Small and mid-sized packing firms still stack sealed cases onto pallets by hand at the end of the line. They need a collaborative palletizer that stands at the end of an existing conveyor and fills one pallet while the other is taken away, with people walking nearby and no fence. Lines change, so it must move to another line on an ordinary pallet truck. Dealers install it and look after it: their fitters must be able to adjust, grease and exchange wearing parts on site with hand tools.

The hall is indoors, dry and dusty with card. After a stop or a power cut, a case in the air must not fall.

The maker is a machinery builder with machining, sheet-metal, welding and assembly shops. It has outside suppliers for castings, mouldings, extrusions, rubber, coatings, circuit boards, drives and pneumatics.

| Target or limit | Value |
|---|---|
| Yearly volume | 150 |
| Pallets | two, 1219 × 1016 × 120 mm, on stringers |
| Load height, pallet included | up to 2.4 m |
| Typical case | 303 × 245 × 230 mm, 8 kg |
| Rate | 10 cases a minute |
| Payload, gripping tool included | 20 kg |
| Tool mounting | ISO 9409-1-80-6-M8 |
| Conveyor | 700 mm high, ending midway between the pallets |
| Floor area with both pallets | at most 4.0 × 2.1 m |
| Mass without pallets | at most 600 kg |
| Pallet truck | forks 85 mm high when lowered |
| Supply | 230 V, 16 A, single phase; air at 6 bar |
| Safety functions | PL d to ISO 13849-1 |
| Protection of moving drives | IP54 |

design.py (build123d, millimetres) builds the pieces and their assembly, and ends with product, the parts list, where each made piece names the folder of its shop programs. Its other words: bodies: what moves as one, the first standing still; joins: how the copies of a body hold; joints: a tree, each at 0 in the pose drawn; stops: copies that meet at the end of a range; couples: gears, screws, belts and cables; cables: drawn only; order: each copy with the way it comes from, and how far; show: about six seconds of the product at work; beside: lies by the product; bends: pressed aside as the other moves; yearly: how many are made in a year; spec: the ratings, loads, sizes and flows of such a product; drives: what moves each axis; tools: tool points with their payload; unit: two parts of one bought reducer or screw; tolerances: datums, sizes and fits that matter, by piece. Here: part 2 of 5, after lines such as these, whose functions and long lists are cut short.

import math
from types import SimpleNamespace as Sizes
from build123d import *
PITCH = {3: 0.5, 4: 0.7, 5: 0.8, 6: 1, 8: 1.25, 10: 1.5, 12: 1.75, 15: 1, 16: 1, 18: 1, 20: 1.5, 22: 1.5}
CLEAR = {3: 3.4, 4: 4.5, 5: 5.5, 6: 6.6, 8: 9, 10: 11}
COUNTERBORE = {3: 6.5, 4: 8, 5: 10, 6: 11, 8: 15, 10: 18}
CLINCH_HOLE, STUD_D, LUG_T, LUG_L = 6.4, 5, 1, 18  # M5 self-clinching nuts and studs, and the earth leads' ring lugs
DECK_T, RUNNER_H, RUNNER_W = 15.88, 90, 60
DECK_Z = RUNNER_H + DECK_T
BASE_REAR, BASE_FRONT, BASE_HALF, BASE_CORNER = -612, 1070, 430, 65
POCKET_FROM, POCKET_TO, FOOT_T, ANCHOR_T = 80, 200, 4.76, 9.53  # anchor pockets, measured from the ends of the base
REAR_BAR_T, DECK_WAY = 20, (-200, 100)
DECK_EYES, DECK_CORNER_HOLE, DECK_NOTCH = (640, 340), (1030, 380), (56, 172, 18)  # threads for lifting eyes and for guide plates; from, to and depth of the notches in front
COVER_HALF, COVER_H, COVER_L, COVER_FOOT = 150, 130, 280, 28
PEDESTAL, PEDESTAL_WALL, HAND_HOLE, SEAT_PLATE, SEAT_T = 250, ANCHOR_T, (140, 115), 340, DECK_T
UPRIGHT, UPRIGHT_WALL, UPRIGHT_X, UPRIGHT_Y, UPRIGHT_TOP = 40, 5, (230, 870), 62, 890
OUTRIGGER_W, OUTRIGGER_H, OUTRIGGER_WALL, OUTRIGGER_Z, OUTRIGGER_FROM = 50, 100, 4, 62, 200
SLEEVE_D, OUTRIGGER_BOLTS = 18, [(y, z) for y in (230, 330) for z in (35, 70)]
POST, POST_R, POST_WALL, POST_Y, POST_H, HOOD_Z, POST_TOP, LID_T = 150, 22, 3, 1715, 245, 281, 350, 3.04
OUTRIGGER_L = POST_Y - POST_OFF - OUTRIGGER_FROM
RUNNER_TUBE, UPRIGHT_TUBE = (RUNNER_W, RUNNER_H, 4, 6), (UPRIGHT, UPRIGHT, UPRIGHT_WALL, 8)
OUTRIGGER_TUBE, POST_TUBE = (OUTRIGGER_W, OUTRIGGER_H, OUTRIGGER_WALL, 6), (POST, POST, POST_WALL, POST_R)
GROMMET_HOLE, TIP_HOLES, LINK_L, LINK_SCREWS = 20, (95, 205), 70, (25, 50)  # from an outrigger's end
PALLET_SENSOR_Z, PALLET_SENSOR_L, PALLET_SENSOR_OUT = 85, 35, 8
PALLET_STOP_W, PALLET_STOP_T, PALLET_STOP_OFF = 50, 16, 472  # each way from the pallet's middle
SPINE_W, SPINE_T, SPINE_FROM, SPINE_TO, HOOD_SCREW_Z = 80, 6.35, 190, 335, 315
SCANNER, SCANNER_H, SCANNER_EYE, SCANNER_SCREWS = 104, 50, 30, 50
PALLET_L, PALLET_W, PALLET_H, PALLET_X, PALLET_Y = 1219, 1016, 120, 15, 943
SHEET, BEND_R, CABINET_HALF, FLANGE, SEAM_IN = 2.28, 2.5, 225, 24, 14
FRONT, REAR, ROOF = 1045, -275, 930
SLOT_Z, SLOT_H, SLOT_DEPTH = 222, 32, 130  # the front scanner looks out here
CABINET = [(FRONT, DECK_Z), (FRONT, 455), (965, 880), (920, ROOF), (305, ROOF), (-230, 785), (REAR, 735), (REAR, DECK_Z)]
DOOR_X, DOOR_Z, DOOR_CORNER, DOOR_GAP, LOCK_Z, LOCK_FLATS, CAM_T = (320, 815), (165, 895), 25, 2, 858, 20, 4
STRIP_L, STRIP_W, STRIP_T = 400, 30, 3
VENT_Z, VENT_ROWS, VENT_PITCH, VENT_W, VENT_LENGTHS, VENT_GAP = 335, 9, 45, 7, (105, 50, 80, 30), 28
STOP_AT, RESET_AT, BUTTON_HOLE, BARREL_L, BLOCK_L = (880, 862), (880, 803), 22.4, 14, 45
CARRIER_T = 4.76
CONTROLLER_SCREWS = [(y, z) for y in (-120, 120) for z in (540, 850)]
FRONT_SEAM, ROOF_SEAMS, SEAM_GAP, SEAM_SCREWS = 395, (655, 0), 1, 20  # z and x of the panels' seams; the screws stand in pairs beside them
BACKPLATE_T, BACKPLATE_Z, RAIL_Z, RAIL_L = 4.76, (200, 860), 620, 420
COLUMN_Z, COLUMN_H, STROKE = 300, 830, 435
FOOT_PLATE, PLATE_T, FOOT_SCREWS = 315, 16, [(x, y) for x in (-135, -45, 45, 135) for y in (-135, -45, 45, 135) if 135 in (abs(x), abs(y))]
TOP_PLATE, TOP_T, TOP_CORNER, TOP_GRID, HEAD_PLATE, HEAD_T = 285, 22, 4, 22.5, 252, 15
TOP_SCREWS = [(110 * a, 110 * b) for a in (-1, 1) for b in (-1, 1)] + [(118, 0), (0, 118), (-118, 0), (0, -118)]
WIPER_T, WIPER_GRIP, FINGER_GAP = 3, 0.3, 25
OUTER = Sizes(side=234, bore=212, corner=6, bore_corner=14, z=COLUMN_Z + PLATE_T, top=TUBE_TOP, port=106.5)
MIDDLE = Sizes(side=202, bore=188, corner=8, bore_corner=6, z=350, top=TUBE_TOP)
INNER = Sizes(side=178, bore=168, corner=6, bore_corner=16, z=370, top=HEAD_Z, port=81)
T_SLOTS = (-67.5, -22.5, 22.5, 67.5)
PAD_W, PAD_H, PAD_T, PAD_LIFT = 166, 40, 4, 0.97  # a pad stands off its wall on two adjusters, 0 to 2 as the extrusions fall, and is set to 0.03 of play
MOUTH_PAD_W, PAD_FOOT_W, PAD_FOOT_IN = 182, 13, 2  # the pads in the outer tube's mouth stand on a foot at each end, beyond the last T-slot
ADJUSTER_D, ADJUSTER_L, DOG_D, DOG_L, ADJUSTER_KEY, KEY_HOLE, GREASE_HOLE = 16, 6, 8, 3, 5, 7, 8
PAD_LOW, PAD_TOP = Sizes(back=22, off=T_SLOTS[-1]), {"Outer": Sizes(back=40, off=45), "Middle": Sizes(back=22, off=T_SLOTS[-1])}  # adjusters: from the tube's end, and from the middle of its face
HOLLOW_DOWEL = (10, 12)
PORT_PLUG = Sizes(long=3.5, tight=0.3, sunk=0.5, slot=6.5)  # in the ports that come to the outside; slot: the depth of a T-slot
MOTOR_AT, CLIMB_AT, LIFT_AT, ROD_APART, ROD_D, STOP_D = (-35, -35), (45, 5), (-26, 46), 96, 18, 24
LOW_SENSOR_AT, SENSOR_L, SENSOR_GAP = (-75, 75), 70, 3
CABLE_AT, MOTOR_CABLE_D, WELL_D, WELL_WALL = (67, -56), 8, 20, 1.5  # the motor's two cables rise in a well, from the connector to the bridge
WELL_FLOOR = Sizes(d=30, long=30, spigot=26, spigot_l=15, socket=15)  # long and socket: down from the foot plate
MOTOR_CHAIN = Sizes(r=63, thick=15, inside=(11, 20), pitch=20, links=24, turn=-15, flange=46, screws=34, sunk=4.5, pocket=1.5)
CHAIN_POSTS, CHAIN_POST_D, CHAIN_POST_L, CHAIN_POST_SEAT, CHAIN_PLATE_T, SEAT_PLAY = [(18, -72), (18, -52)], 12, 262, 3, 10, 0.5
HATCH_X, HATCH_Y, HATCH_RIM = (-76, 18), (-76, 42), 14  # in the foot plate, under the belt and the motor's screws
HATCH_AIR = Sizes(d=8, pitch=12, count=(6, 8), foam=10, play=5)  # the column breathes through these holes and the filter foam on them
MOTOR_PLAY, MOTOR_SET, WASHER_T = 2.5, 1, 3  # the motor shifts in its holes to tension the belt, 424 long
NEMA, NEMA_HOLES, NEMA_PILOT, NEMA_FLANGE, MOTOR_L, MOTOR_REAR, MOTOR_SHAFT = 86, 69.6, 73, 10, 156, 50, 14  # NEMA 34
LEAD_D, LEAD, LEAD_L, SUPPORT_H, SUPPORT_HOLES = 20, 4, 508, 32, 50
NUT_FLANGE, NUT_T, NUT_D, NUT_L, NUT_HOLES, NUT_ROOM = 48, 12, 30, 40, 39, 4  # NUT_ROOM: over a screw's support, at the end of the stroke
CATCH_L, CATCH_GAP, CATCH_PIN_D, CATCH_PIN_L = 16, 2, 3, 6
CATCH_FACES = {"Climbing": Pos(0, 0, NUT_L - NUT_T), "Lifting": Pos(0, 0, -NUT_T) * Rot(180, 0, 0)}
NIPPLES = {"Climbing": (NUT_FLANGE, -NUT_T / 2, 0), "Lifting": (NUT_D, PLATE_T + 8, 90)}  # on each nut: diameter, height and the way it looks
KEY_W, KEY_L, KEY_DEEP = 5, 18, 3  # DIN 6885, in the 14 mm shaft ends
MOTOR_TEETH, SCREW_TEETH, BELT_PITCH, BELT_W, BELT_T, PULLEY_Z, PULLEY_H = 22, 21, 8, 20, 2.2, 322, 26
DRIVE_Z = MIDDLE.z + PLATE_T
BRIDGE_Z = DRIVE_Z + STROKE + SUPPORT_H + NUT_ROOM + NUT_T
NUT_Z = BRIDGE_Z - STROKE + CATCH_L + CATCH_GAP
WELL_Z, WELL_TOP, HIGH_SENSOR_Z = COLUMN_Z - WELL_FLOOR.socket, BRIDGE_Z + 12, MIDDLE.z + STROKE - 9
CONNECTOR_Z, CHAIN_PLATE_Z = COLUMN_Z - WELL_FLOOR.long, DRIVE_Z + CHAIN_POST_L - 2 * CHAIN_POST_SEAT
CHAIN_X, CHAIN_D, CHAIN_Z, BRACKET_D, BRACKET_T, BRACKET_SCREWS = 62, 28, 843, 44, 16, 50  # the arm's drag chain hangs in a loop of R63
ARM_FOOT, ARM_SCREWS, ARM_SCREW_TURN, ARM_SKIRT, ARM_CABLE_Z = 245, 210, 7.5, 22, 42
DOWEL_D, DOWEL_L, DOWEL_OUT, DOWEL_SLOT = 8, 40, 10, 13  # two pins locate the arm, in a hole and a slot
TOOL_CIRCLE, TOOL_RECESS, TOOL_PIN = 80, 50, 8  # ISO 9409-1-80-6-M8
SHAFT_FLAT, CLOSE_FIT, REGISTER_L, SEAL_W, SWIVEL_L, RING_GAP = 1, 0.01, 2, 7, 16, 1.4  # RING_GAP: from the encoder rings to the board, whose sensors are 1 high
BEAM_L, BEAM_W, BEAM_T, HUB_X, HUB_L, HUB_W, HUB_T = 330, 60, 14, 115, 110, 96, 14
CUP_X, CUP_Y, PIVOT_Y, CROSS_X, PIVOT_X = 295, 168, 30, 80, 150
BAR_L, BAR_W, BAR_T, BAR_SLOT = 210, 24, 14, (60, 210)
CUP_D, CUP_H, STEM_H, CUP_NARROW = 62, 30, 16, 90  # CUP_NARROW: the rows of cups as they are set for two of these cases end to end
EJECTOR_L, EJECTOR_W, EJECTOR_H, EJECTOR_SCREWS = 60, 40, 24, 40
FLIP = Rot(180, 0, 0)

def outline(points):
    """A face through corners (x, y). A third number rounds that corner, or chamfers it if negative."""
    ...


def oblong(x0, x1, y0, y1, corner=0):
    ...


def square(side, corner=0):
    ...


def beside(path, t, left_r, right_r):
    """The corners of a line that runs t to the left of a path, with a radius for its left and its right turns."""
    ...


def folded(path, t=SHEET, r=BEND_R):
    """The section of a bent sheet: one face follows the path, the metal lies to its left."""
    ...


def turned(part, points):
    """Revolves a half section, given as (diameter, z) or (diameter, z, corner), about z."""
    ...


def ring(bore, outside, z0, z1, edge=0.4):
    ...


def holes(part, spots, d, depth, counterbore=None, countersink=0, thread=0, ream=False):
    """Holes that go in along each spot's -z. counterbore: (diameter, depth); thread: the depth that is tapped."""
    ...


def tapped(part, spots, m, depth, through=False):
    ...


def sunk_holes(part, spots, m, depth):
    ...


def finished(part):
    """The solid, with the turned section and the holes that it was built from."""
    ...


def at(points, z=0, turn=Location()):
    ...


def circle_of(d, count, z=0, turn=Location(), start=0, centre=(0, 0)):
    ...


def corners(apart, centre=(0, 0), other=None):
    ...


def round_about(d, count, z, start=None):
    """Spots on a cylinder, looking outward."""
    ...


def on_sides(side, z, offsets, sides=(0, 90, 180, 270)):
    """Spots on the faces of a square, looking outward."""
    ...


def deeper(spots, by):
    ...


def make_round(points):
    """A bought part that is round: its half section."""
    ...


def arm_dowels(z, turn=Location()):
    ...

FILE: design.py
def make_motor_encoder_ring(b):
    """A magnetic ring on a cupped hub, from the brake disc's hub to the board's sensor. Each ring has a master and a nonius track, which give the angle within a turn."""
    bore, top, (_, inside, outside) = b.journal - 1.96, b.standoff - b.brake_l - 0.5 - RING_GAP, b.rings
    return make_round([(bore, 0), (bore + 6, 0), (bore + 6, 2), (inside + 3, 2), (inside + 3, 4.5), (outside, 4.5), (outside, top), (inside, top), (inside, 4), (bore, 4)])


def make_output_encoder_ring(b):
    return make_round(ring(b.tube + 0.04, b.rings[0], -3.5, 0, 0.2))


def make_standoff(b):
    with BuildPart() as part:
        with BuildSketch():
            RegularPolygon(2.75, 6, major_radius=False)
        extrude(amount=b.standoff)
        Cylinder(1.5, 6, align=(Align.CENTER, Align.CENTER, Align.MAX))
        tapped(part, at([(0, 0)], b.standoff), 3, 7, through=True)
    return finished(part)


def hose_corner(a):
    """Over a joint's board the air hose turns toward the branch, to pass beside the harness's socket."""
    return a.place * Pos(0, a.h.j.rear.way / 4, a.h.j.z_board + 18) * Rot(0, 0, -35)


def make_hose_swivel():
    with BuildPart() as part:
        with Locations((0, 0, -2)):
            Cylinder(5, 14)
        with Locations(Pos(0, SWIVEL_L / 2) * Rot(90, 0, 0)):
            Cylinder(4.8, SWIVEL_L)
        holes(part, [Pos(0, 0, -9) * FLIP], 6, 12.5)
        holes(part, [Pos(0, SWIVEL_L) * Rot(-90, 0, 0)], 5.8, SWIVEL_L)
    return finished(part)


def make_lip_seal(j):
    z0, z1, middle = 1, j.z_main - 2, (j.spigot + j.seat) / 2
    return make_round([(j.seat + 0.04, z0), (j.seat + 0.04, z1), (middle + 1, z1), (middle + 1, z0 + 1), (j.spigot, z1), (j.spigot, z1 - 1), (middle - 1, z0)])


# ======== Lift column
def tube_section(t):
    """The outline of an extruded tube; the outer one has four T-slots in each face."""
    half, side = t.side / 2, []
    for y in T_SLOTS if t is OUTER else ():
        slot = [(half, -4.1), (half - 2.5, -4.1), (half - 2.5, -7.5), (half - 6.5, -7.5)]
        side += [(x, y + s) for x, s in slot] + [(x, y - s) for x, s in slot[::-1]]
    side = [(half, t.corner - half), *side, (half, half - t.corner)]
    return [(x * c - y * s, x * s + y * c) for c, s in ((1, 0), (0, 1), (-1, 0), (0, -1)) for x, y in side]


def adjusters(side, z, row):
    return on_sides(side, z, (-row.off, row.off))


def nipple(name, d=None):
    """In its nut's frame."""
    return round_about(d or NIPPLES[name][0], 1, *NIPPLES[name][1:])[0]


def grease_port(name, t, z):
    """Where a tube lies in front of a nut's nipple, with the lift fully up; z is the nut's height over the tube's foot."""
    centre, (_, high, turn) = Vector(CLIMB_AT if name == "Climbing" else LIFT_AT), NIPPLES[name]
    return on_sides(t.side, z + high, (centre.rotate(Axis.Z, -turn).Y,), (turn,))


def dowelled(t):
    """Two of a tube's four end screws pass through hollow dowels, which take the base joint's torque."""
    return corners(2 * t.port)[::3]


def drive_plate_screws(side):
    return on_sides(side, PLATE_T / 2, (-25, 25))


def nut_plate_screws(side, z=PLATE_T / 2):
    return on_sides(side, z, (-5, 25, 55), (90,)) + on_sides(side, z, (-55, -25), (180,)) + on_sides(side, z, (55,), (0,))


def make_column_tube(t):
    """With the lift fully up, a key reaches the lower pads' adjusters, and a grease gun's needle the nuts, through small holes in the tubes outside them."""
    length, wall = t.top - t.z, (t.side - t.bore) / 2
    with BuildPart() as part:
        extrude(outline(tube_section(t)), length)
        extrude(square(t.bore, -t.bore_corner), length, mode=Mode.SUBTRACT)
        if t is not OUTER:
            tapped(part, adjusters(t.side, PAD_LOW.back, PAD_LOW), ADJUSTER_D, 13, through=True)
            sunk_holes(part, drive_plate_screws(t.side) if t is MIDDLE else nut_plate_screws(t.side, NUT_Z + PLATE_T / 2 - t.z), 6, wall)
            holes(part, grease_port("Lifting", t, NUT_Z - t.z + STROKE * (t is MIDDLE)), GREASE_HOLE, wall)
        if t is not INNER:
            row, inside = (PAD_TOP["Outer"], MIDDLE) if t is OUTER else (PAD_TOP["Middle"], INNER)
            tapped(part, adjusters(t.side, length - row.back, row), ADJUSTER_D, wall, through=True)
            holes(part, adjusters(t.side, inside.z + STROKE + PAD_LOW.back - t.z, PAD_LOW), KEY_HOLE, wall)
            holes(part, grease_port("Climbing", t, BRIDGE_Z - t.z - STROKE * (t is MIDDLE)), GREASE_HOLE, wall)
        if t is not MIDDLE:
            end = (0, FLIP) if t is OUTER else (length,)
            holes(part, at(dowelled(t), *end), HOLLOW_DOWEL[0], HOLLOW_DOWEL[1] / 2, ream=True)
            add([Solid.make_cone(3, 4.9, 1.15).moved(spot) for spot in deeper(at(dowelled(t), *end), HOLLOW_DOWEL[1] / 2 + 1.15)], mode=Mode.SUBTRACT)  # the drill's point
            tapped(part, at(corners(2 * t.port), *end), 8, 25)
        if t is OUTER:
            tapped(part, on_sides(t.side, CHAIN_Z - t.z, (-CHAIN_X - BRACKET_SCREWS / 2, -CHAIN_X + BRACKET_SCREWS / 2), (90,)), 6, wall, through=True)
            tapped(part, on_sides(t.side, HIGH_SENSOR_Z - t.z, (0,), (0,)), 18, wall, through=True)
    return finished(part)


def make_guide_pad():
    """It lies in the gap between two tubes, on the dogs of two adjusters."""
    with BuildPart() as part:
        extrude(oblong(-PAD_H / 2, PAD_H / 2, -PAD_W / 2, PAD_W / 2, 4), PAD_T)
        holes(part, at([(0, s * PAD_LOW.off) for s in (-1, 1)], PAD_T), DOG_D + 0.2, PAD_T)
    return finished(part)


def make_mouth_pad():
    """z = 0 slides on the middle tube. Its feet bear at the outer tube's corners and are faced to the measured gap; its adjusters only keep it in place."""
    half = MOUTH_PAD_W / 2
    with BuildPart() as part:
        extrude(oblong(-PAD_H / 2, PAD_H / 2, -half, half, 4), PAD_T)
        with BuildSketch(Plane.XY.offset(PAD_T)):
            with GridLocations(0, MOUTH_PAD_W - 2 * PAD_FOOT_IN - PAD_FOOT_W, 1, 2):
                RectangleRounded(PAD_H - 2 * PAD_FOOT_IN, PAD_FOOT_W, 2)
        extrude(amount=PAD_LIFT)
        holes(part, at([(0, s * PAD_TOP["Outer"].off) for s in (-1, 1)], PAD_T), DOG_D + 0.2, PAD_T)
    return finished(part)


def make_pad_adjuster():
    """M16 x 1, set with thread lock; z = 0 bears on the pad. Its key socket goes through, and leads grease to the slideway."""
    with BuildPart() as part:
        turned(part, [(ADJUSTER_KEY, -ADJUSTER_L), (ADJUSTER_D, -ADJUSTER_L, -0.5), (ADJUSTER_D, 0, -0.5), (DOG_D, 0), (DOG_D, DOG_L, -0.3), (ADJUSTER_KEY, DOG_L)])
        with BuildSketch():
            RegularPolygon(ADJUSTER_KEY / 2 + 0.03, 6, major_radius=False)
        extrude(amount=ADJUSTER_L, both=True, mode=Mode.SUBTRACT)
    return finished(part)


def make_wiper(t, inside):
    with BuildPart() as part:
        extrude(square(t.side, -t.corner), WIPER_T)
        extrude(square(inside.side - 2 * WIPER_GRIP, -inside.corner), WIPER_T, mode=Mode.SUBTRACT)
    return finished(part)


def make_port_plug(d):
    """z = 0 looks outward."""
    d += PORT_PLUG.tight
    return make_round([(0, -PORT_PLUG.long), (d, -PORT_PLUG.long, -0.4), (d, 0, -0.4), (0, 0)])


def make_key_socket_plug():
    """For a pad adjuster's key socket; z = 0 looks outward."""
    with BuildPart() as part:
        with BuildSketch():
            RegularPolygon((ADJUSTER_KEY + PORT_PLUG.tight) / 2, 6, major_radius=False)
        extrude(amount=-PORT_PLUG.long)
    return finished(part)


RODS = [(CLIMB_AT[0], CLIMB_AT[1] + s * ROD_APART / 2) for s in (-1, 1)]
HATCH_SCREWS = [(x + a * HATCH_RIM / 2, y) for x, a in zip(HATCH_X, (-1, 1)) for y in (HATCH_Y[0] + 10, HATCH_Y[1] - 10)]
FIXED_RUN = Pos(*CABLE_AT) * Rot(0, 0, MOTOR_CHAIN.turn)
MOVING_RUN = FIXED_RUN * Pos(-2 * MOTOR_CHAIN.r, 0)
FIXED_END_Z, MOVING_END_Z = BRIDGE_Z + PLATE_T - MOTOR_CHAIN.pocket, CHAIN_PLATE_Z + CHAIN_PLATE_T - MOTOR_CHAIN.pocket


def tube_screw_holes(part, t, z, turn, thick):
    for points, d, ream in ((corners(2 * t.port)[1:3], CLEAR[8], False), (dowelled(t), HOLLOW_DOWEL[0] + 0.02, True)):
        holes(part, at(points, z, turn), d, thick, counterbore=(COUNTERBORE[8], 8.5), ream=ream)


def make_foot_plate():
    with BuildPart() as part:
        extrude(square(FOOT_PLATE, 10), PLATE_T)
        extrude(oblong(*HATCH_X, *HATCH_Y, 8), PLATE_T, mode=Mode.SUBTRACT)
        tapped(part, at(HATCH_SCREWS, PLATE_T), 5, PLATE_T, through=True)
        holes(part, at(FOOT_SCREWS, PLATE_T), CLEAR[8], PLATE_T, counterbore=(COUNTERBORE[8], 8.5))
        holes(part, at(RODS, 0, FLIP), CLEAR[8], PLATE_T, counterbore=(COUNTERBORE[8], 8.5))
        tube_screw_holes(part, OUTER, 0, FLIP, PLATE_T)
        holes(part, at([CABLE_AT], PLATE_T), WELL_FLOOR.spigot + 0.2, PLATE_T)
        tapped(part, at([LOW_SENSOR_AT], PLATE_T), 18, PLATE_T, through=True)
    return finished(part)


def make_cable_well():
    """The motor's cables lie still in it, fenced off from the belt, the stops and the drive plate."""
    return make_round(ring(WELL_D - 2 * WELL_WALL, WELL_D, 0, WELL_TOP - WELL_Z, 0))


def make_well_floor():
    """z = 0 bears under the foot plate. It takes the column's connector, and is bonded with epoxy to the plate and to the well that stands in it."""
    f, core, socket = WELL_FLOOR, 18 - PITCH[18], WELL_D + 0.2
    with BuildPart() as part:
        turned(part, [(core, -f.long), (f.d, -f.long, -0.5), (f.d, 0), (f.spigot, 0), (f.spigot, f.spigot_l, -0.8), (socket, f.spigot_l, -0.8), (socket, -f.socket), (core, -f.socket)])
        tapped(part, [Pos(0, 0, -f.long) * FLIP], 18, f.long - f.socket, through=True)
    return finished(part)


def chain_flange(play=0):
    x, y = (MOTOR_CHAIN.thick + play) / 2, (MOTOR_CHAIN.flange + play) / 2
    return oblong(-x, x, -y, y, x)


def chain_flange_screws(z):
    return at([(0, s * MOTOR_CHAIN.screws / 2) for s in (-1, 1)], z)


def chain_seat(part, run, thick):
    """In a plate's top: the pocket for an end of the motor's chain, its two threads and the cables' way."""
    floor = thick - MOTOR_CHAIN.pocket
    extrude(run * Pos(0, 0, floor) * chain_flange(SEAT_PLAY), MOTOR_CHAIN.pocket, mode=Mode.SUBTRACT)
    holes(part, [run * Pos(0, 0, thick)], WELL_D + SEAT_PLAY, thick)
    tapped(part, [run * spot for spot in chain_flange_screws(floor)], 4, floor, through=True)


def make_motor_chain_bracket():
    """Its clamp grips both cables."""
    with BuildPart() as part:
        extrude(chain_flange(), BRACKET_T)
        with BuildSketch():
            RectangleRounded(*MOTOR_CHAIN.inside, 2)
        extrude(amount=BRACKET_T, mode=Mode.SUBTRACT)
        holes(part, chain_flange_screws(BRACKET_T), CLEAR[4], BRACKET_T, counterbore=(COUNTERBORE[4], MOTOR_CHAIN.sunk))
    return finished(part)


def make_chain_post():
    with BuildPart() as part:
        Cylinder(CHAIN_POST_D / 2, CHAIN_POST_L, align=(Align.CENTER, Align.CENTER, Align.MIN))
        tapped(part, [Pos(0, 0, CHAIN_POST_L), FLIP], 6, 15)
    return finished(part)


def make_chain_plate():
    """It reaches from its two posts over the motor, and carries the chain's moving end."""
    (x, near), (_, far) = CHAIN_POSTS
    rim, wide, long = 8.5, WELL_D / 2 + 5, MOTOR_CHAIN.flange / 2 + 3
    seat = [(MOVING_RUN * Pos(a * wide, b * long)).position for a, b in ((1, 1), (-1, 1), (-1, -1))]
    with BuildPart() as part:
        extrude(outline([(x - rim, near - rim, 8), (x + rim, near - rim, 8), (x + rim, far + rim, 8), *((p.X, p.Y, 8) for p in seat)]), CHAIN_PLATE_T)
        holes(part, at(CHAIN_POSTS, 0, FLIP), CLEAR[6], CHAIN_PLATE_T, counterbore=(CHAIN_POST_D + SEAT_PLAY, CHAIN_POST_SEAT))
        chain_seat(part, MOVING_RUN, CHAIN_PLATE_T)
    return finished(part)


def make_belt_hatch():
    with BuildPart() as part:
        extrude(oblong(HATCH_X[0] - HATCH_RIM, HATCH_X[1] + HATCH_RIM, HATCH_Y[0] - HATCH_RIM, HATCH_Y[1] + HATCH_RIM, 8), SHEET)
        holes(part, at(HATCH_SCREWS, SHEET), CLEAR[5], SHEET)
        with Locations((sum(HATCH_X) / 2, sum(HATCH_Y) / 2, 0)):
            with GridLocations(HATCH_AIR.pitch, HATCH_AIR.pitch, *HATCH_AIR.count):
                Cylinder(HATCH_AIR.d / 2, 3 * SHEET, mode=Mode.SUBTRACT)
    return finished(part)


def make_hatch_filter():
    """It lies on the belt hatch, inside the foot plate's opening."""
    play = HATCH_AIR.play
    with BuildPart() as part:
        extrude(oblong(HATCH_X[0] + play, HATCH_X[1] - play, HATCH_Y[0] + play, HATCH_Y[1] - play, 8), HATCH_AIR.foam)
    return finished(part)


def make_drive_plate():
    """The floor of the middle stage: it carries the motor and both lead screws."""
    motor = (MOTOR_AT[0] + MOTOR_SET, MOTOR_AT[1] + MOTOR_SET)
    with BuildPart() as part:
        extrude(square(MIDDLE.bore - 0.4, -MIDDLE.bore_corner), PLATE_T)
        holes(part, at([motor], PLATE_T), NEMA_PILOT + 2 * MOTOR_PLAY, PLATE_T)
        holes(part, at([CLIMB_AT, LIFT_AT], PLATE_T), 36, PLATE_T)  # room for the lock nuts' socket spanner
        holes(part, at(RODS, PLATE_T), ROD_D + 2, PLATE_T)
        holes(part, at([CABLE_AT], PLATE_T), WELL_D + 3, PLATE_T)
        holes(part, at(CHAIN_POSTS, PLATE_T), CLEAR[6], PLATE_T, counterbore=(CHAIN_POST_D + SEAT_PLAY, CHAIN_POST_SEAT))
        holes(part, at(corners(NEMA_HOLES, motor), PLATE_T), 5 + 2 * MOTOR_PLAY, PLATE_T)
        for centre in (CLIMB_AT, LIFT_AT):
            tapped(part, circle_of(SUPPORT_HOLES, 4, PLATE_T, start=45, centre=centre), 5, PLATE_T, through=True)
        tapped(part, drive_plate_screws(MIDDLE.bore - 0.4), 6, 12)
    return finished(part)


def make_nut_plate():
    """The floor of the inner tube; the motor and the bridge pass beside it."""
    half, low, left, right, top = INNER.bore / 2 - 0.2, 12, CLIMB_AT[0] - 26, CLIMB_AT[0] + 26, RODS[1][1] + 15
    with BuildPart() as part:
        extrude(outline([(-half, low), (left, low, 4), (left, top, 10), (right - 8, top, 10), (right - 8, 42, 4), (right, 34, 10), (right, low), (half, low),
                         (half, half, -INNER.bore_corner), (-half, half, -INNER.bore_corner)]), PLATE_T)
        holes(part, at([LIFT_AT], PLATE_T), NUT_D + 0.2, PLATE_T)
        holes(part, circle_of(NUT_HOLES, 4, PLATE_T, start=45, centre=LIFT_AT), CLEAR[5], PLATE_T)
        tapped(part, nut_plate_screws(2 * half), 6, 13)
    return finished(part)


def make_bridge():
    """It holds the fixed nut on the two rods. Its ear, in the inner tube's corner, steadies the well and carries the fixed end of the motor's chain."""
    side = [(a, s * b, r) for s in (-1, 1) for a, b, r in [(15, ROD_APART / 2 + 12, 10), (15, 32, 10), (23, 22, 6)][::-s]]
    half = INNER.bore / 2 - 3.5
    right, near = half - CLIMB_AT[0], -half - CLIMB_AT[1]
    ear = [(-15, near, 25), (right, near, -14), (right, -35, 10), (23, -22, 10)]
    with BuildPart() as part:
        extrude(Pos(CLIMB_AT) * outline(ear + side[3:] + [(-a, b, r) for a, b, r in side[:0:-1]]), PLATE_T)
        chain_seat(part, FIXED_RUN, PLATE_T)
        holes(part, at([CLIMB_AT], PLATE_T), NUT_D + 0.2, PLATE_T)
        holes(part, circle_of(NUT_HOLES, 4, PLATE_T, start=45, centre=CLIMB_AT), CLEAR[5], PLATE_T)
        holes(part, at(RODS, PLATE_T), CLEAR[8], PLATE_T)
    return finished(part)


def make_bridge_rod():
    length = STROKE + PLATE_T
    with BuildPart() as part:
        Cylinder(ROD_D / 2, length, align=(Align.CENTER, Align.CENTER, Align.MIN))
        tapped(part, [Pos(0, 0, length), FLIP], 8, 22)
    return finished(part)


def make_end_stop(length):
    """A sleeve at each end of the rods; the drive plate meets it."""
    return make_round(ring(CLEAR[8], STOP_D, 0, length, 0))


def make_head_plate():
    with BuildPart() as part:
        extrude(square(HEAD_PLATE, -10), HEAD_T)
        tube_screw_holes(part, INNER, HEAD_T, Location(), HEAD_T)
        holes(part, arm_dowels(HEAD_T), DOWEL_D + 0.02, HEAD_T, ream=True)
        tapped(part, at(TOP_SCREWS, HEAD_T), 6, HEAD_T, through=True)
    return finished(part)


def make_top_plate():
    """Seats for four makes of arm, and a grid for anything else."""
    arm = circle_of(ARM_SCREWS, 6, TOP_T, start=ARM_SCREW_TURN)
    small = at(corners(150), TOP_T) + circle_of(170, 4, TOP_T, start=45)
    heavy = [Rot(0, 0, 11.25) * spot for spot in at(corners(180), TOP_T)]
    fixing = at(TOP_SCREWS, TOP_T)
    grid = [spot for spot in at([(a * TOP_GRID, b * TOP_GRID) for a in range(-5, 6) for b in range(-5, 6)], TOP_T)
            if all((spot.position - other.position).length > 13 for other in arm + small + heavy + fixing + arm_dowels(TOP_T))]
    with BuildPart() as part:
        extrude(square(TOP_PLATE, -TOP_CORNER), TOP_T)
        tapped(part, arm, 10, TOP_T, through=True)
        holes(part, small, 8, 19, thread=16)
        tapped(part, heavy, 12, TOP_T, through=True)
        holes(part, fixing, CLEAR[6], TOP_T, counterbore=(COUNTERBORE[6], 7))
        holes(part, grid, CLEAR[6], TOP_T)
        holes(part, arm_dowels(TOP_T), DOWEL_D, TOP_T, ream=True)
        tapped(part, on_sides(TOP_PLATE, TOP_T / 2, (CHAIN_X - BRACKET_SCREWS / 2, CHAIN_X + BRACKET_SCREWS / 2), (90,)), 6, 12)
    return finished(part)

def bracket_screws():
    return [Pos(s * BRACKET_SCREWS / 2, BRACKET_D) * Rot(-90, 0, 0) for s in (-1, 1)]


def make_chain_bracket():
    """An end of the drag chain."""
    half = BRACKET_SCREWS / 2 + 9
    with BuildPart() as part:
        extrude(oblong(-half, half, 0, BRACKET_D, 3), BRACKET_T / 2, both=True)
        holes(part, at([(0, BRACKET_D / 2)], BRACKET_T / 2), CHAIN_D + 2, BRACKET_T)
        holes(part, bracket_screws(), CLEAR[6], BRACKET_D, counterbore=(COUNTERBORE[6], BRACKET_D - 10))
    return finished(part)


def make_end_sensor():
    """The lower one sees metal only at its end of the stroke, the upper one everywhere else."""
    return make_round([(0, 0), (18, 0, -0.5), (18, -SENSOR_L), (0, -SENSOR_L)])


def make_lift_motor():
    """Its flange is tapped, so that the belt is tensioned from the hatch alone."""
    with BuildPart() as part:
        extrude(square(NEMA, -6), MOTOR_L)
        with BuildSketch(Plane.XY.offset(NEMA_FLANGE)):  # the body's corners are cut back behind the flange
            with Locations(corners(NEMA)):
                RectangleRounded(32, 32, 7)
        extrude(amount=MOTOR_L, mode=Mode.SUBTRACT)
        Cylinder(NEMA_PILOT / 2, 2, align=(Align.CENTER, Align.CENTER, Align.MAX))
        with Locations((0, 0, MOTOR_L)):
            Cylinder(36, MOTOR_REAR, align=(Align.CENTER, Align.CENTER, Align.MIN))  # brake and encoder
        holes(part, at([(0, 0)], -2, FLIP), MOTOR_SHAFT + 0.1, 62)
        tapped(part, at(corners(NEMA_HOLES), 0, FLIP), 5, NEMA_FLANGE, through=True)
    return finished(part)


def key_seat(z):
    """The floor of a keyway in a shaft end, looking outward."""
    return Pos(KEY_DEEP - MOTOR_SHAFT / 2, 0, z) * Rot(0, -90, 0)


def make_key():
    with BuildPart() as part:
        extrude(oblong(-KEY_L / 2, KEY_L / 2, -KEY_W / 2, KEY_W / 2, KEY_W / 2), KEY_W)
    return finished(part)


def make_motor_shaft():
    key = make_key().moved(key_seat(-27))
    with BuildPart() as part:
        turned(part, [(0, -37), (MOTOR_SHAFT, -37, -0.5), (MOTOR_SHAFT, 59.8), (0, 59.8)])
        add(key)
    return finished(part)


def make_lead_screw():
    """z = 0 is the drive plate's top, and the pulley's end has a keyway."""
    low = PULLEY_Z - DRIVE_Z
    keyway = make_key().moved(key_seat(low + PULLEY_H / 2))
    with BuildPart() as part:
        turned(part, [(0, low), (MOTOR_SHAFT, low, -0.5), (MOTOR_SHAFT, low + PULLEY_H), (15, low + PULLEY_H), (15, SUPPORT_H), (LEAD_D, SUPPORT_H), (LEAD_D, SUPPORT_H + LEAD_L, -2), (0, SUPPORT_H + LEAD_L)])
        add(keyway, mode=Mode.SUBTRACT)
    return finished(part)


def catch_pins(z=0):
    return circle_of((LEAD_D + NUT_D) / 2, 2, z)


def make_lead_nut(name):
    with BuildPart() as part:
        turned(part, [(LEAD_D + 0.1, -NUT_T), (NUT_FLANGE, -NUT_T, -0.5), (NUT_FLANGE, 0, -0.5), (NUT_D, 0), (NUT_D, NUT_L - NUT_T, -1), (LEAD_D + 0.1, NUT_L - NUT_T)])
        tapped(part, circle_of(NUT_HOLES, 4, start=45), 5, NUT_T, through=True)
        holes(part, [nipple(name)], 6, (NIPPLES[name][0] - LEAD_D) / 2 + 1, thread=4.5)
        holes(part, [CATCH_FACES[name] * spot for spot in catch_pins()], CATCH_PIN_D, CATCH_PIN_L + 1)
    return finished(part)


def make_catch_nut():
    """z = 0 is its nut's face. Two sliding pins keep it from turning; it runs unloaded until that nut's thread wears through and the gap closes."""
    with BuildPart() as part:
        turned(part, ring(LEAD_D + 0.1, NUT_D, CATCH_GAP, CATCH_GAP + CATCH_L, 0.5))
        with Locations(catch_pins(CATCH_GAP)):
            Cylinder(CATCH_PIN_D / 2, CATCH_PIN_L, align=(Align.CENTER, Align.CENTER, Align.MAX))
    return finished(part)


def make_screw_support():
    with BuildPart() as part:
        extrude(square(52, -5), 15)
        Cylinder(20, SUPPORT_H - 1, align=(Align.CENTER, Align.CENTER, Align.MIN))
        revolve(Plane.XZ * outline([(0, 0), (11.1, 0), (11.1, 8), (14.1, 8), (14.1, 24), (11.1, 24), (11.1, SUPPORT_H), (0, SUPPORT_H)]), Axis.Z, mode=Mode.SUBTRACT)
        holes(part, circle_of(SUPPORT_HOLES, 4, SUPPORT_H, start=45), CLEAR[5], SUPPORT_H, counterbore=(9.5, SUPPORT_H - 10))
    return finished(part)


def make_support_sleeve():
    return make_round([(15, -1), (22, -1), (22, 8.05), (28, 8.05), (28, 23.95), (22, 23.95), (22, SUPPORT_H), (15, SUPPORT_H)])


def pulley_radius(teeth):
    """Over the teeth, 0.69 inside the pitch line (HTD 8M)."""
    return teeth * BELT_PITCH / math.tau - 0.69


def make_pulley(teeth):
    r, edge = pulley_radius(teeth), (PULLEY_H - BELT_W) / 2 - 1
    with BuildPart() as part:
        turned(part, [(MOTOR_SHAFT + 0.02, 0), (2 * r + 6, 0), (2 * r + 6, edge), (2 * r, edge), (2 * r, PULLEY_H), (MOTOR_SHAFT + 0.02, PULLEY_H)])
        with BuildSketch(Plane.XY.offset(edge)):
            with PolarLocations(r - 0.9, teeth):
                Circle(2.6)
        extrude(amount=PULLEY_H, mode=Mode.SUBTRACT)
        with Locations((-MOTOR_SHAFT / 2, 0, PULLEY_H / 2)):
            Box(4.6, KEY_W + 0.04, PULLEY_H, mode=Mode.SUBTRACT)
        tapped(part, round_about(2 * r, 1, PULLEY_H / 2, 0), 5, r - 5, through=True)
    return finished(part)


def make_belt():
    wheels = [(Vector(MOTOR_AT), pulley_radius(MOTOR_TEETH)), (Vector(CLIMB_AT), pulley_radius(SCREW_TEETH)), (Vector(LIFT_AT), pulley_radius(SCREW_TEETH))]

    def loop(out):
        normals = [(b - a).normalized().rotate(Axis.Z, -math.degrees(math.acos((ra - rb) / (b - a).length))) for (a, ra), (b, rb) in zip(wheels, wheels[1:] + wheels[:1])]
        points = []
        for (centre, r), n0, n1 in zip(wheels, normals[-1:] + normals, normals):
            corner = centre + (n0 + n1) * ((r + out) / (1 + n0.dot(n1)))
            points.append((corner.X, corner.Y, r + out))
        return outline(points)

    with BuildPart() as part:
        extrude(loop(BELT_T), BELT_W)
        extrude(loop(0), BELT_W, mode=Mode.SUBTRACT)
    return finished(part)


# ======== Gripper; z = 0 is the tool flange's face
HUB_SCREWS = [(s * 20, 0) for s in (-1, 1)]
PIVOTS = [(x - HUB_X, s * PIVOT_Y) for x in (CROSS_X, PIVOT_X) for s in (-1, 1)]


def make_gripper_beam():
    side = [(BEAM_L / 2, BEAM_W / 2, 10), (62, BEAM_W / 2, 12), (30, 52, 20)]
    side += [(-x, y, r) for x, y, r in side[::-1]]
    with BuildPart() as part:
        extrude(outline(side + [(-x, -y, r) for x, y, r in side]), -BEAM_T)
        Cylinder(TOOL_RECESS / 2 - 0.02, 5, align=(Align.CENTER, Align.CENTER, Align.MIN))
        holes(part, at([(0, 0)], 5), 16, BEAM_T + 5)
        holes(part, circle_of(TOOL_CIRCLE, 6, -BEAM_T, FLIP, 30), CLEAR[8], BEAM_T, counterbore=(COUNTERBORE[8], 6))
        holes(part, circle_of(TOOL_CIRCLE, 1), TOOL_PIN + 0.2, BEAM_T)  # the spigot centres, the pin only clocks
        holes(part, at([(s * HUB_X + x, y) for s in (-1, 1) for x, y in HUB_SCREWS]), CLEAR[8], BEAM_T, counterbore=(COUNTERBORE[8], 6))
    return finished(part)


def make_gripper_hub():
    with BuildPart() as part:
        extrude(oblong(-HUB_L / 2, HUB_L / 2, -HUB_W / 2, HUB_W / 2, 16), -HUB_T)
        tapped(part, at(HUB_SCREWS + PIVOTS), 8, HUB_T, through=True)
        tapped(part, at([(0, s * EJECTOR_SCREWS / 2) for s in (-1, 1)]), 4, HUB_T, through=True)
    return finished(part)


def make_gripper_arm():
    with BuildPart() as part:
        with BuildSketch():
            SlotCenterPoint((BAR_L / 2, 0), (BAR_L, 0), BAR_W)
            SlotCenterPoint((sum(BAR_SLOT) / 2, 0), (BAR_SLOT[1], 0), 10.5, mode=Mode.SUBTRACT)
        extrude(amount=-BAR_T)
        holes(part, [Location()], CLEAR[8], BAR_T)
    return finished(part)


def make_cup_stem():
    """z = 0 bears under the arm. M10 at both ends, bored for the vacuum."""
    return make_round([(5, -STEM_H - 6), (10, -STEM_H - 6, -0.8), (10, -STEM_H), (18, -STEM_H, -0.5), (18, 0, -0.5), (10, 0), (10, BAR_T + 8, -0.8), (5, BAR_T + 8)])


def make_cup_bellows():
    return make_round([(10, 0), (22, 0), (24, -3), (52, -9, 2), (36, -14, 1), (54, -19, 2), (46, -CUP_H + 7), (42, -CUP_H + 7), (48, -19), (31, -14), (44, -9), (20, -7), (10, -7)])


def make_cup_lip():
    return make_round([(42, -CUP_H + 7), (50, -CUP_H + 7), (CUP_D, -CUP_H + 2), (CUP_D, -CUP_H), (CUP_D - 4, -CUP_H)])


def make_elbow_fitting():
    """Its nut clamps the stem to the arm."""
    with BuildPart() as part:
        with BuildSketch():
            RegularPolygon(8.5, 6, major_radius=False)
        extrude(amount=10)
        Cylinder(6, 27, align=(Align.CENTER, Align.CENTER, Align.MIN))
        with Locations(Pos(-8, 0, 20) * Rot(0, 90, 0)):
            Cylinder(5.5, 20)
        tapped(part, [FLIP], 10, 9.5, through=True)
        holes(part, [FLIP], 5, 22)
        holes(part, round_about(36, 1, 20, 180), 6, 19)
    return finished(part)


def make_ejector():
    """With its two valves and vacuum switch; z = 0 bears under the hub."""
    with BuildPart() as part:
        extrude(oblong(-EJECTOR_W / 2, EJECTOR_W / 2, -EJECTOR_L / 2, EJECTOR_L / 2, 4), -EJECTOR_H)
        holes(part, at([(0, s * EJECTOR_SCREWS / 2) for s in (-1, 1)], -EJECTOR_H, FLIP), CLEAR[4], EJECTOR_H, counterbore=(COUNTERBORE[4], 4))
    return finished(part)


# ======== Base
SIDE_Y = BASE_HALF - BASE_CORNER
FLOOR_SCREWS_X = (-200, 200, 900)  # the side panels stand on these
SCANNER_X = FRONT - 8 - SCANNER  # back of the front scanner
SCANNER_FEET = [(SCANNER_X - 22, s * 30) for s in (-1, 1)]
COVER_SCREWS = corners(COVER_L - 60, (REAR - 5 - COVER_L / 2, 0), 2 * COVER_HALF + COVER_FOOT + 2)


def make_deck():
    side = [(BASE_REAR, SIDE_Y), (BASE_REAR + BASE_CORNER, BASE_HALF)]
    for x0, x1 in ((BASE_REAR + POCKET_FROM, BASE_REAR + POCKET_TO), (BASE_FRONT - POCKET_TO, BASE_FRONT - POCKET_FROM)):
        side += [(x0, BASE_HALF), (x0, SIDE_Y + FOOT_T, 12), (x1, SIDE_Y + FOOT_T, 12), (x1, BASE_HALF)]
    side += [(BASE_FRONT - BASE_CORNER, BASE_HALF), (BASE_FRONT, SIDE_Y)]
    near, far, deep = DECK_NOTCH
    side += [(BASE_FRONT, far, 20), (BASE_FRONT - deep, far - deep, 20), (BASE_FRONT - deep, near + deep, 20), (BASE_FRONT, near, 20)]
    with BuildPart() as part:
        extrude(outline(side + [(x, -y, *r) for x, y, *r in side[::-1]]), DECK_T)
        with Locations(DECK_WAY):
            Cylinder(GROMMET_HOLE / 2, 3 * DECK_T, mode=Mode.SUBTRACT)  # the post scanners' cables
        tapped(part, at([(x, s * y) for x, y in [DECK_CORNER_HOLE, *((x, CABINET_HALF - SEAM_IN) for x in FLOOR_SCREWS_X)] for s in (-1, 1)] + SCANNER_FEET + COVER_SCREWS, DECK_T), 6, DECK_T, through=True)
        tapped(part, at([(DECK_EYES[0], s * DECK_EYES[1]) for s in (-1, 1)], DECK_T), 12, DECK_T, through=True)
    return finished(part)


def make_cord_cover():
    """Over the mains cord and the air hose, where they cross the deck."""
    side = [(COVER_HALF + COVER_FOOT, DECK_Z + SHEET), (COVER_HALF, DECK_Z + SHEET), (COVER_HALF, DECK_Z + COVER_H)]
    with BuildPart() as part:
        extrude(Plane.YZ.offset(REAR - 5 - COVER_L / 2) * folded(side + [(-y, z) for y, z in side[::-1]]), COVER_L / 2, both=True)
        holes(part, at(COVER_SCREWS, DECK_Z + SHEET), CLEAR[6], SHEET)
    return finished(part)


def make_box_tube(w, h, wall, r, length):
    """A length of hollow section along z."""
    with BuildPart() as part:
        extrude(oblong(-w / 2, w / 2, -h / 2, h / 2, r), length)
        extrude(oblong(wall - w / 2, w / 2 - wall, wall - h / 2, h / 2 - wall, r - wall), length, mode=Mode.SUBTRACT)
    return finished(part)


def make_runner(length):
    return make_box_tube(*RUNNER_TUBE, length)


SIDE_RUNNER_L = BASE_FRONT - BASE_REAR - 2 * POCKET_TO
MIDDLE_RUNNER_L = BASE_FRONT - BASE_REAR - REAR_BAR_T - 5


def make_corner_foot():
    """The cut corner and the back of the anchor pocket; the origin is the base's corner."""
    with BuildPart() as part:
        extrude(folded([(-POCKET_TO - 20, -BASE_CORNER), (0, -BASE_CORNER), (-BASE_CORNER, 0)], FOOT_T, 5), RUNNER_H / 2, both=True)
    return finished(part)


def make_anchor_plate():
    back = FOOT_T - BASE_CORNER
    with BuildPart() as part:
        extrude(oblong(-POCKET_TO, -POCKET_FROM + 5, back, 0), ANCHOR_T / 2, both=True)
        with Locations((-(POCKET_FROM + POCKET_TO) / 2, back / 2)):
            Cylinder(9, ANCHOR_T, mode=Mode.SUBTRACT)  # for an M16 floor anchor
    return finished(part)


def make_rear_bar():
    half = SIDE_Y - 15
    with BuildPart() as part:
        extrude(Plane.YZ * oblong(-half, half, 0, RUNNER_H), REAR_BAR_T)
        tapped(part, [Pos(0, s * y, z) * Rot(0, -90, 0) for s in (-1, 1) for y, z in OUTRIGGER_BOLTS], 10, REAR_BAR_T, through=True)
        holes(part, [Pos(0, DECK_WAY[1], RUNNER_H / 2) * Rot(0, -90, 0)], GROMMET_HOLE, REAR_BAR_T)  # cable way
    return finished(part)


def make_pedestal_wall():
    """Four of them stand in a square. The hole lets a hand reach the column's plug, lower sensor and belt hatch."""
    half, high = PEDESTAL / 2, COLUMN_Z - SEAT_T - DECK_Z
    with BuildPart() as part:
        with BuildSketch(Plane.YZ):
            add(oblong(-half, half - PEDESTAL_WALL, 0, high))
            with Locations((0, high / 2)):
                RectangleRounded(*HAND_HOLE, 25, mode=Mode.SUBTRACT)
        extrude(amount=PEDESTAL_WALL)
    return finished(part)


def make_column_seat():
    with BuildPart() as part:
        extrude(square(SEAT_PLATE, 15), SEAT_T)
        extrude(square(200, 20), SEAT_T, mode=Mode.SUBTRACT)
        tapped(part, at(FOOT_SCREWS, SEAT_T), 8, SEAT_T, through=True)
    return finished(part)


BACKPLATE_SCREWS_Z, BASE_EARTH_Z = (BACKPLATE_Z[0] + 25, BACKPLATE_Z[1] - 25), 160


def make_upright():
    with BuildPart() as part:
        add(make_box_tube(*UPRIGHT_TUBE, UPRIGHT_TOP - DECK_Z))
        tapped(part, [Pos(0, -UPRIGHT / 2, z - DECK_Z) * Rot(90, 0, 0) for z in (*BACKPLATE_SCREWS_Z, BASE_EARTH_Z)], 5, UPRIGHT_WALL, through=True)
    return finished(part)


def make_frame_rail():
    return make_box_tube(*UPRIGHT_TUBE, UPRIGHT_X[1] - UPRIGHT_X[0] - UPRIGHT)


def make_controller_carrier():
    with BuildPart() as part:
        with BuildSketch(Plane.YZ):
            add(oblong(-145, 145, 515, 875, 10))
            add(oblong(-95, 25, 575, 815, 10), mode=Mode.SUBTRACT)
            with Locations(CONTROLLER_SCREWS):
                Circle(CLEAR[6] / 2, mode=Mode.SUBTRACT)
        extrude(amount=CARRIER_T)
    return finished(part)


# ======== Outriggers and scanner posts
def make_outrigger(side):
    """Along y from its inner end; the outer end is mitred to meet the post. side: -1 toward the loaded pallet, 1 for its mirror image."""
    tube = make_box_tube(*OUTRIGGER_TUBE, OUTRIGGER_L + OUTRIGGER_W).moved(Rot(-90 * side, 0, 0))
    with BuildPart() as part:
        add(tube.split(Plane((0, side * OUTRIGGER_L, 0), z_dir=(1, -side, 0))))
        holes(part, [Pos(-OUTRIGGER_W / 2, side * (y - OUTRIGGER_FROM), z - OUTRIGGER_Z) * Rot(0, -90, 0) for y, z in OUTRIGGER_BOLTS], SLEEVE_D, OUTRIGGER_W)
        holes(part, [outrigger_face(side, OUTRIGGER_L - back, 0) for back in TIP_HOLES], SLEEVE_D, OUTRIGGER_WALL)
        tapped(part, [outrigger_face(side, PALLET_Y - OUTRIGGER_FROM, PALLET_SENSOR_Z - OUTRIGGER_Z)], 18, OUTRIGGER_WALL, through=True)
        tapped(part, at([(0, side * (OUTRIGGER_L - back)) for back in LINK_SCREWS], OUTRIGGER_H / 2), 6, OUTRIGGER_WALL, through=True)
    return finished(part)


def outrigger_face(side, along, z):
    """A spot on the face that looks at the pallet."""
    return Pos(OUTRIGGER_W / 2, side * along, z) * Rot(0, 90, 0)


def make_pallet_stop():
    """Welded to an outrigger behind an outer stringer, it keeps the pallet off the sensor."""
    with BuildPart() as part:
        extrude(oblong(0, PALLET_STOP_T, -PALLET_STOP_W / 2, PALLET_STOP_W / 2), OUTRIGGER_H / 2, both=True)
    return finished(part)


def make_post_link():
    """Welded to a post, and screwed onto its outrigger; the origin is over the outrigger's end."""
    half = OUTRIGGER_W / 2
    with BuildPart() as part:
        extrude(outline([(-half, -half), (-half, -LINK_L, 8), (half, -LINK_L, 8), (half, half)]), SPINE_T / 2, both=True)
        holes(part, at([(0, -back) for back in LINK_SCREWS], SPINE_T / 2), CLEAR[6], SPINE_T)
    return finished(part)


def make_bolt_sleeve():
    """Welded through both walls of an outrigger, so that its screw clamps solid steel."""
    return make_round(ring(CLEAR[10], SLEEVE_D, -OUTRIGGER_W, 0, 0))


def make_cable_bush():
    return make_round(ring(14, GROMMET_HOLE + 0.5, -12, 0, 1))


def scanner_screws(z, x=-POST / 2):
    return [Pos(x, s * SCANNER_SCREWS / 2, z) * Rot(0, -90, 0) for s in (-1, 1)]


def make_post():
    """Its scanner looks toward +x."""
    with BuildPart() as part:
        add(make_box_tube(*POST_TUBE, POST_H))
        holes(part, scanner_screws(POST_H - SCANNER_H / 2), CLEAR[5], POST_WALL)
        holes(part, on_sides(POST, POST_H - 32, (0,), (0,)), 25, POST_WALL)  # over the scanner's display
        holes(part, on_sides(POST, OUTRIGGER_Z, (0,), (180,)), GROMMET_HOLE, POST_WALL)  # the cable leaves through the outrigger
    return finished(part)


def make_grommet():
    lip = GROMMET_HOLE + 5
    return make_round([(11, 2, 1), (lip, 2, 1), (lip, 0), (GROMMET_HOLE, 0), (GROMMET_HOLE, -POST_WALL), (lip, -POST_WALL), (lip, -POST_WALL - 2, 1), (11, -POST_WALL - 2, 1)])


def make_hood():
    with BuildPart() as part:
        add(make_box_tube(*POST_TUBE, POST_TOP - LID_T - HOOD_Z))
        holes(part, scanner_screws(HOOD_SCREW_Z - HOOD_Z), CLEAR[5], POST_WALL)
    return finished(part)


def make_hood_lid():
    with BuildPart() as part:
        extrude(square(POST - 2, POST_R - 1), LID_T)
    return finished(part)


def make_spine():
    """It carries the hood over the scanner's slot."""
    with BuildPart() as part:
        with BuildSketch(Plane.YZ):
            add(oblong(-SPINE_W / 2, SPINE_W / 2, SPINE_FROM, SPINE_TO, 5))
            with Locations([(s * SCANNER_SCREWS / 2, POST_H - SCANNER_H / 2) for s in (-1, 1)]):
                Circle(CLEAR[5] / 2, mode=Mode.SUBTRACT)
        extrude(amount=SPINE_T)
        tapped(part, scanner_screws(HOOD_SCREW_Z, 0), 5, SPINE_T, through=True)
    return finished(part)


def make_scanner():
    """The origin is the top of its back."""
    with BuildPart() as part:
        extrude(outline([(0, -SCANNER / 2, 5), (SCANNER, -SCANNER / 2, 35), (SCANNER, SCANNER / 2, 35), (0, SCANNER / 2, 5)]), -SCANNER_H)
        tapped(part, scanner_screws(-SCANNER_H / 2, 0), 5, 11, through=True)
    return finished(part)


def make_scanner_window():
    return make_round([(0, 0), (72, 0), (86, SCANNER_EYE - 4), (86, SCANNER_EYE, -1), (0, SCANNER_EYE)])


def make_scanner_bracket():
    """It stands on the deck, behind the front scanner."""
    high = SLOT_Z - DECK_Z
    with BuildPart() as part:
        extrude(Plane.XZ * folded([(-40, 0), (0, 0), (0, high)]), 45, both=True)
        holes(part, at([(x - SCANNER_X, y) for x, y in SCANNER_FEET], SHEET), CLEAR[6], SHEET)
        holes(part, scanner_screws(high - SCANNER_H / 2, -SHEET), CLEAR[5], SHEET)
    return finished(part)


# ======== Cabinet
def edge_place(k, along=0, y=0):
    """A spot on the cabinet's outside, along its k-th edge; its z looks outward and its x along the edge."""
    a, b = (Vector(x, y, z) for x, z in CABINET[k:k + 2])
    way = (b - a).normalized()
    return Plane(a + way * along, way, Vector(0, 1, 0).cross(way)).location


def edge_point(k, along):
    point = edge_place(k, along if along >= 0 else math.dist(*CABINET[k:k + 2]) + along).position
    return point.X, point.Z


def side_spot(side, x, z, under=0):
    return Pos(x, side * (CABINET_HALF - under), z) * Rot(-90 * side, 0, 0)


def rear_spot(y, z):
    return Pos(REAR, y, z) * Rot(0, -90, 0)


SLOT_LOW, SLOT_HIGH = SLOT_Z - DECK_Z, SLOT_Z + SLOT_H - DECK_Z
# The seams, along the front, the roof and the roof's slope
APRON_TOP, ROOF_SPLIT = FRONT_SEAM - DECK_Z, CABINET[3][0] - ROOF_SEAMS[0]
SLOPE_SPLIT = (CABINET[4][0] - ROOF_SEAMS[1]) / -edge_place(4).x_axis.direction.X
# Each panel's own earth stud, from its outer face inward, with the lug along x, but for the roof's, which is a screw
EARTHS = {"Front skirt": edge_place(0, 70, 150) * Rot(0, 0, 180), "Front apron": edge_place(0, 200, 150), "Front panel": edge_place(0, 305, 150), "Roof front": Pos(790, 150, ROOF), "Roof": Pos(375, 0, ROOF),
          "Roof rear": edge_place(4, 480, -150), "Rear panel": rear_spot(-30, 240) * Rot(0, 0, 90),
          **{f"Side panel {hand}": side_spot(side, 870, 200) * Rot(0, 0, 180) for side, hand in ((-1, "right"), (1, "left"))}}
EARTHS = {name: spot * FLIP for name, spot in EARTHS.items()}
DOOR_EARTH = (sum(DOOR_X) / 2, 210)
# The side panels' flanges (edge, from, to), and where each panel's screws stand on them (edge, places)
FLANGES = [(0, 28, SLOT_LOW), (0, SLOT_HIGH, 335), (1, 15, 415), (3, 15, 600), (4, 15, 540), (6, 15, 600)]
PANELS = {"Front skirt": [(0, (45, 92))], "Front apron": [(0, (180, APRON_TOP - SEAM_SCREWS))], "Front panel": [(0, (APRON_TOP + SEAM_SCREWS,)), (1, (40, 390))],
          "Roof front": [(3, (40, ROOF_SPLIT - SEAM_SCREWS))], "Roof": [(3, (ROOF_SPLIT + SEAM_SCREWS, 575)), (4, (40, SLOPE_SPLIT - SEAM_SCREWS))],
          "Roof rear": [(4, (SLOPE_SPLIT + SEAM_SCREWS, 515))], "Rear panel": [(6, (40, 310, 575))]}


def panel_screws(name, sides=(-1, 1)):
    return [edge_place(k, along, s * (CABINET_HALF - SEAM_IN)) for k, screws in PANELS[name] for along in screws for s in sides]


def vents(x0, x1, slope=0):
    """Rows of slots of changing length between x0 and x1, as faces; with a slope they fall away from x1."""
    slots = []
    for row in range(VENT_ROWS):
        z, k = VENT_Z + row * VENT_PITCH, row
        x = x1(z) if callable(x1) else x1
        frame, done, span = Pos(x, z) * Rot(0, 0, 180 + slope), 0, (x - x0) / math.cos(math.radians(slope))
        while span - done > 20:
            length = min(VENT_LENGTHS[k % len(VENT_LENGTHS)], span - done)
            slots.append(oblong(done, done + length, -VENT_W / 2, VENT_W / 2, VENT_W / 2).moved(frame))
            done, k = done + length + VENT_GAP, k + 1
    return slots


def make_side_panel(side):
    """side -1 faces the loaded pallet; 1 is its mirror image. Its outer face is y = 0."""
    (x1, z1), (x2, z2), (x4, z4), (x5, z5) = CABINET[1], CABINET[2], CABINET[4], CABINET[5]
    slots = vents(DOOR_X[1] + 22, lambda z: x1 + (x2 - x1) * max(z - z1, 0) / (z2 - z1) - 45) + vents(REAR + 40, DOOR_X[0] - 25, math.degrees(math.atan2(z4 - z5, x4 - x5)))
    floor = Plane((REAR + 30, 0, DECK_Z), (1, 0, 0), (0, 0, -1)).location
    flanges = [(edge_place(k, a) * Pos(0, 0, -SHEET), b - a) for k, a, b in FLANGES] + [(floor, FRONT - REAR - 60)]
    with BuildPart() as part:
        with BuildSketch(Plane.XZ):
            add(outline(beside(CABINET, SHEET, 2 * BEND_R, 0)))
            add(oblong(DOOR_X[0] - DOOR_GAP, DOOR_X[1] + DOOR_GAP, DOOR_Z[0], DOOR_Z[1] + DOOR_GAP, -DOOR_CORNER), mode=Mode.SUBTRACT)
            add([oblong(FRONT - SLOT_DEPTH, FRONT + 10, SLOT_Z, SLOT_Z + SLOT_H, 5), *slots], mode=Mode.SUBTRACT)
            with Locations(STOP_AT, RESET_AT):
                Circle(BUTTON_HOLE / 2, mode=Mode.SUBTRACT)
        extrude(amount=side * SHEET)
        for place, length in flanges:
            way = -side * round(place.y_axis.direction.Y)
            section = folded([(0, -BEND_R - SHEET - 1), (0, 0), (way * FLANGE, 0)][::-way])
            add(Solid.make_box(length + 5, 20, BEND_R + SHEET + 1.5).moved(place * Pos(-2.5, -10, -BEND_R - SHEET - 1)), mode=Mode.SUBTRACT)  # with a relief at each end
            add(Solid.extrude(Plane.YZ * section, (length, 0, 0)).moved(place))
        shift = Pos(0, -side * CABINET_HALF)
        holes(part, [shift * s for name in PANELS for s in deeper(panel_screws(name, (side,)), SHEET)], CLINCH_HOLE, SHEET)
        holes(part, [shift * EARTHS["Side panel left" if side > 0 else "Side panel right"] * FLIP], STUD_D, SHEET)
        holes(part, at([(x, -side * SEAM_IN) for x in FLOOR_SCREWS_X], DECK_Z + SHEET), CLEAR[6], SHEET)
    return finished(part)


def make_door():
    """It lifts out: a tongue behind the panel below, a cam lock above."""
    with BuildPart() as part:
        with BuildSketch(Plane.XZ):
            add(oblong(*DOOR_X, *DOOR_Z, -DOOR_CORNER))
            add(vents(DOOR_X[0] + 35, DOOR_X[1] - 35), mode=Mode.SUBTRACT)
            add(Pos(sum(DOOR_X) / 2, LOCK_Z) * (Face(Wire.make_circle(BUTTON_HOLE / 2)) & square(LOCK_FLATS + 0.3)), mode=Mode.SUBTRACT)
            with Locations(DOOR_EARTH):
                Circle(STUD_D / 2, mode=Mode.SUBTRACT)
        extrude(amount=SHEET / 2, both=True)
    return finished(part)


def make_door_strip():
    with BuildPart() as part:
        Box(STRIP_L, STRIP_W, STRIP_T)
    return finished(part)


def panel(part, name, path):
    extrude(Plane.XZ * folded(path), CABINET_HALF, both=True)
    holes(part, panel_screws(name), CLEAR[5], SHEET)
    holes(part, [EARTHS[name] * FLIP], CLEAR[5] if name == "Roof" else STUD_D, SHEET)


def window(place, face):
    extrude(face.moved(place), 60, both=True, mode=Mode.SUBTRACT)
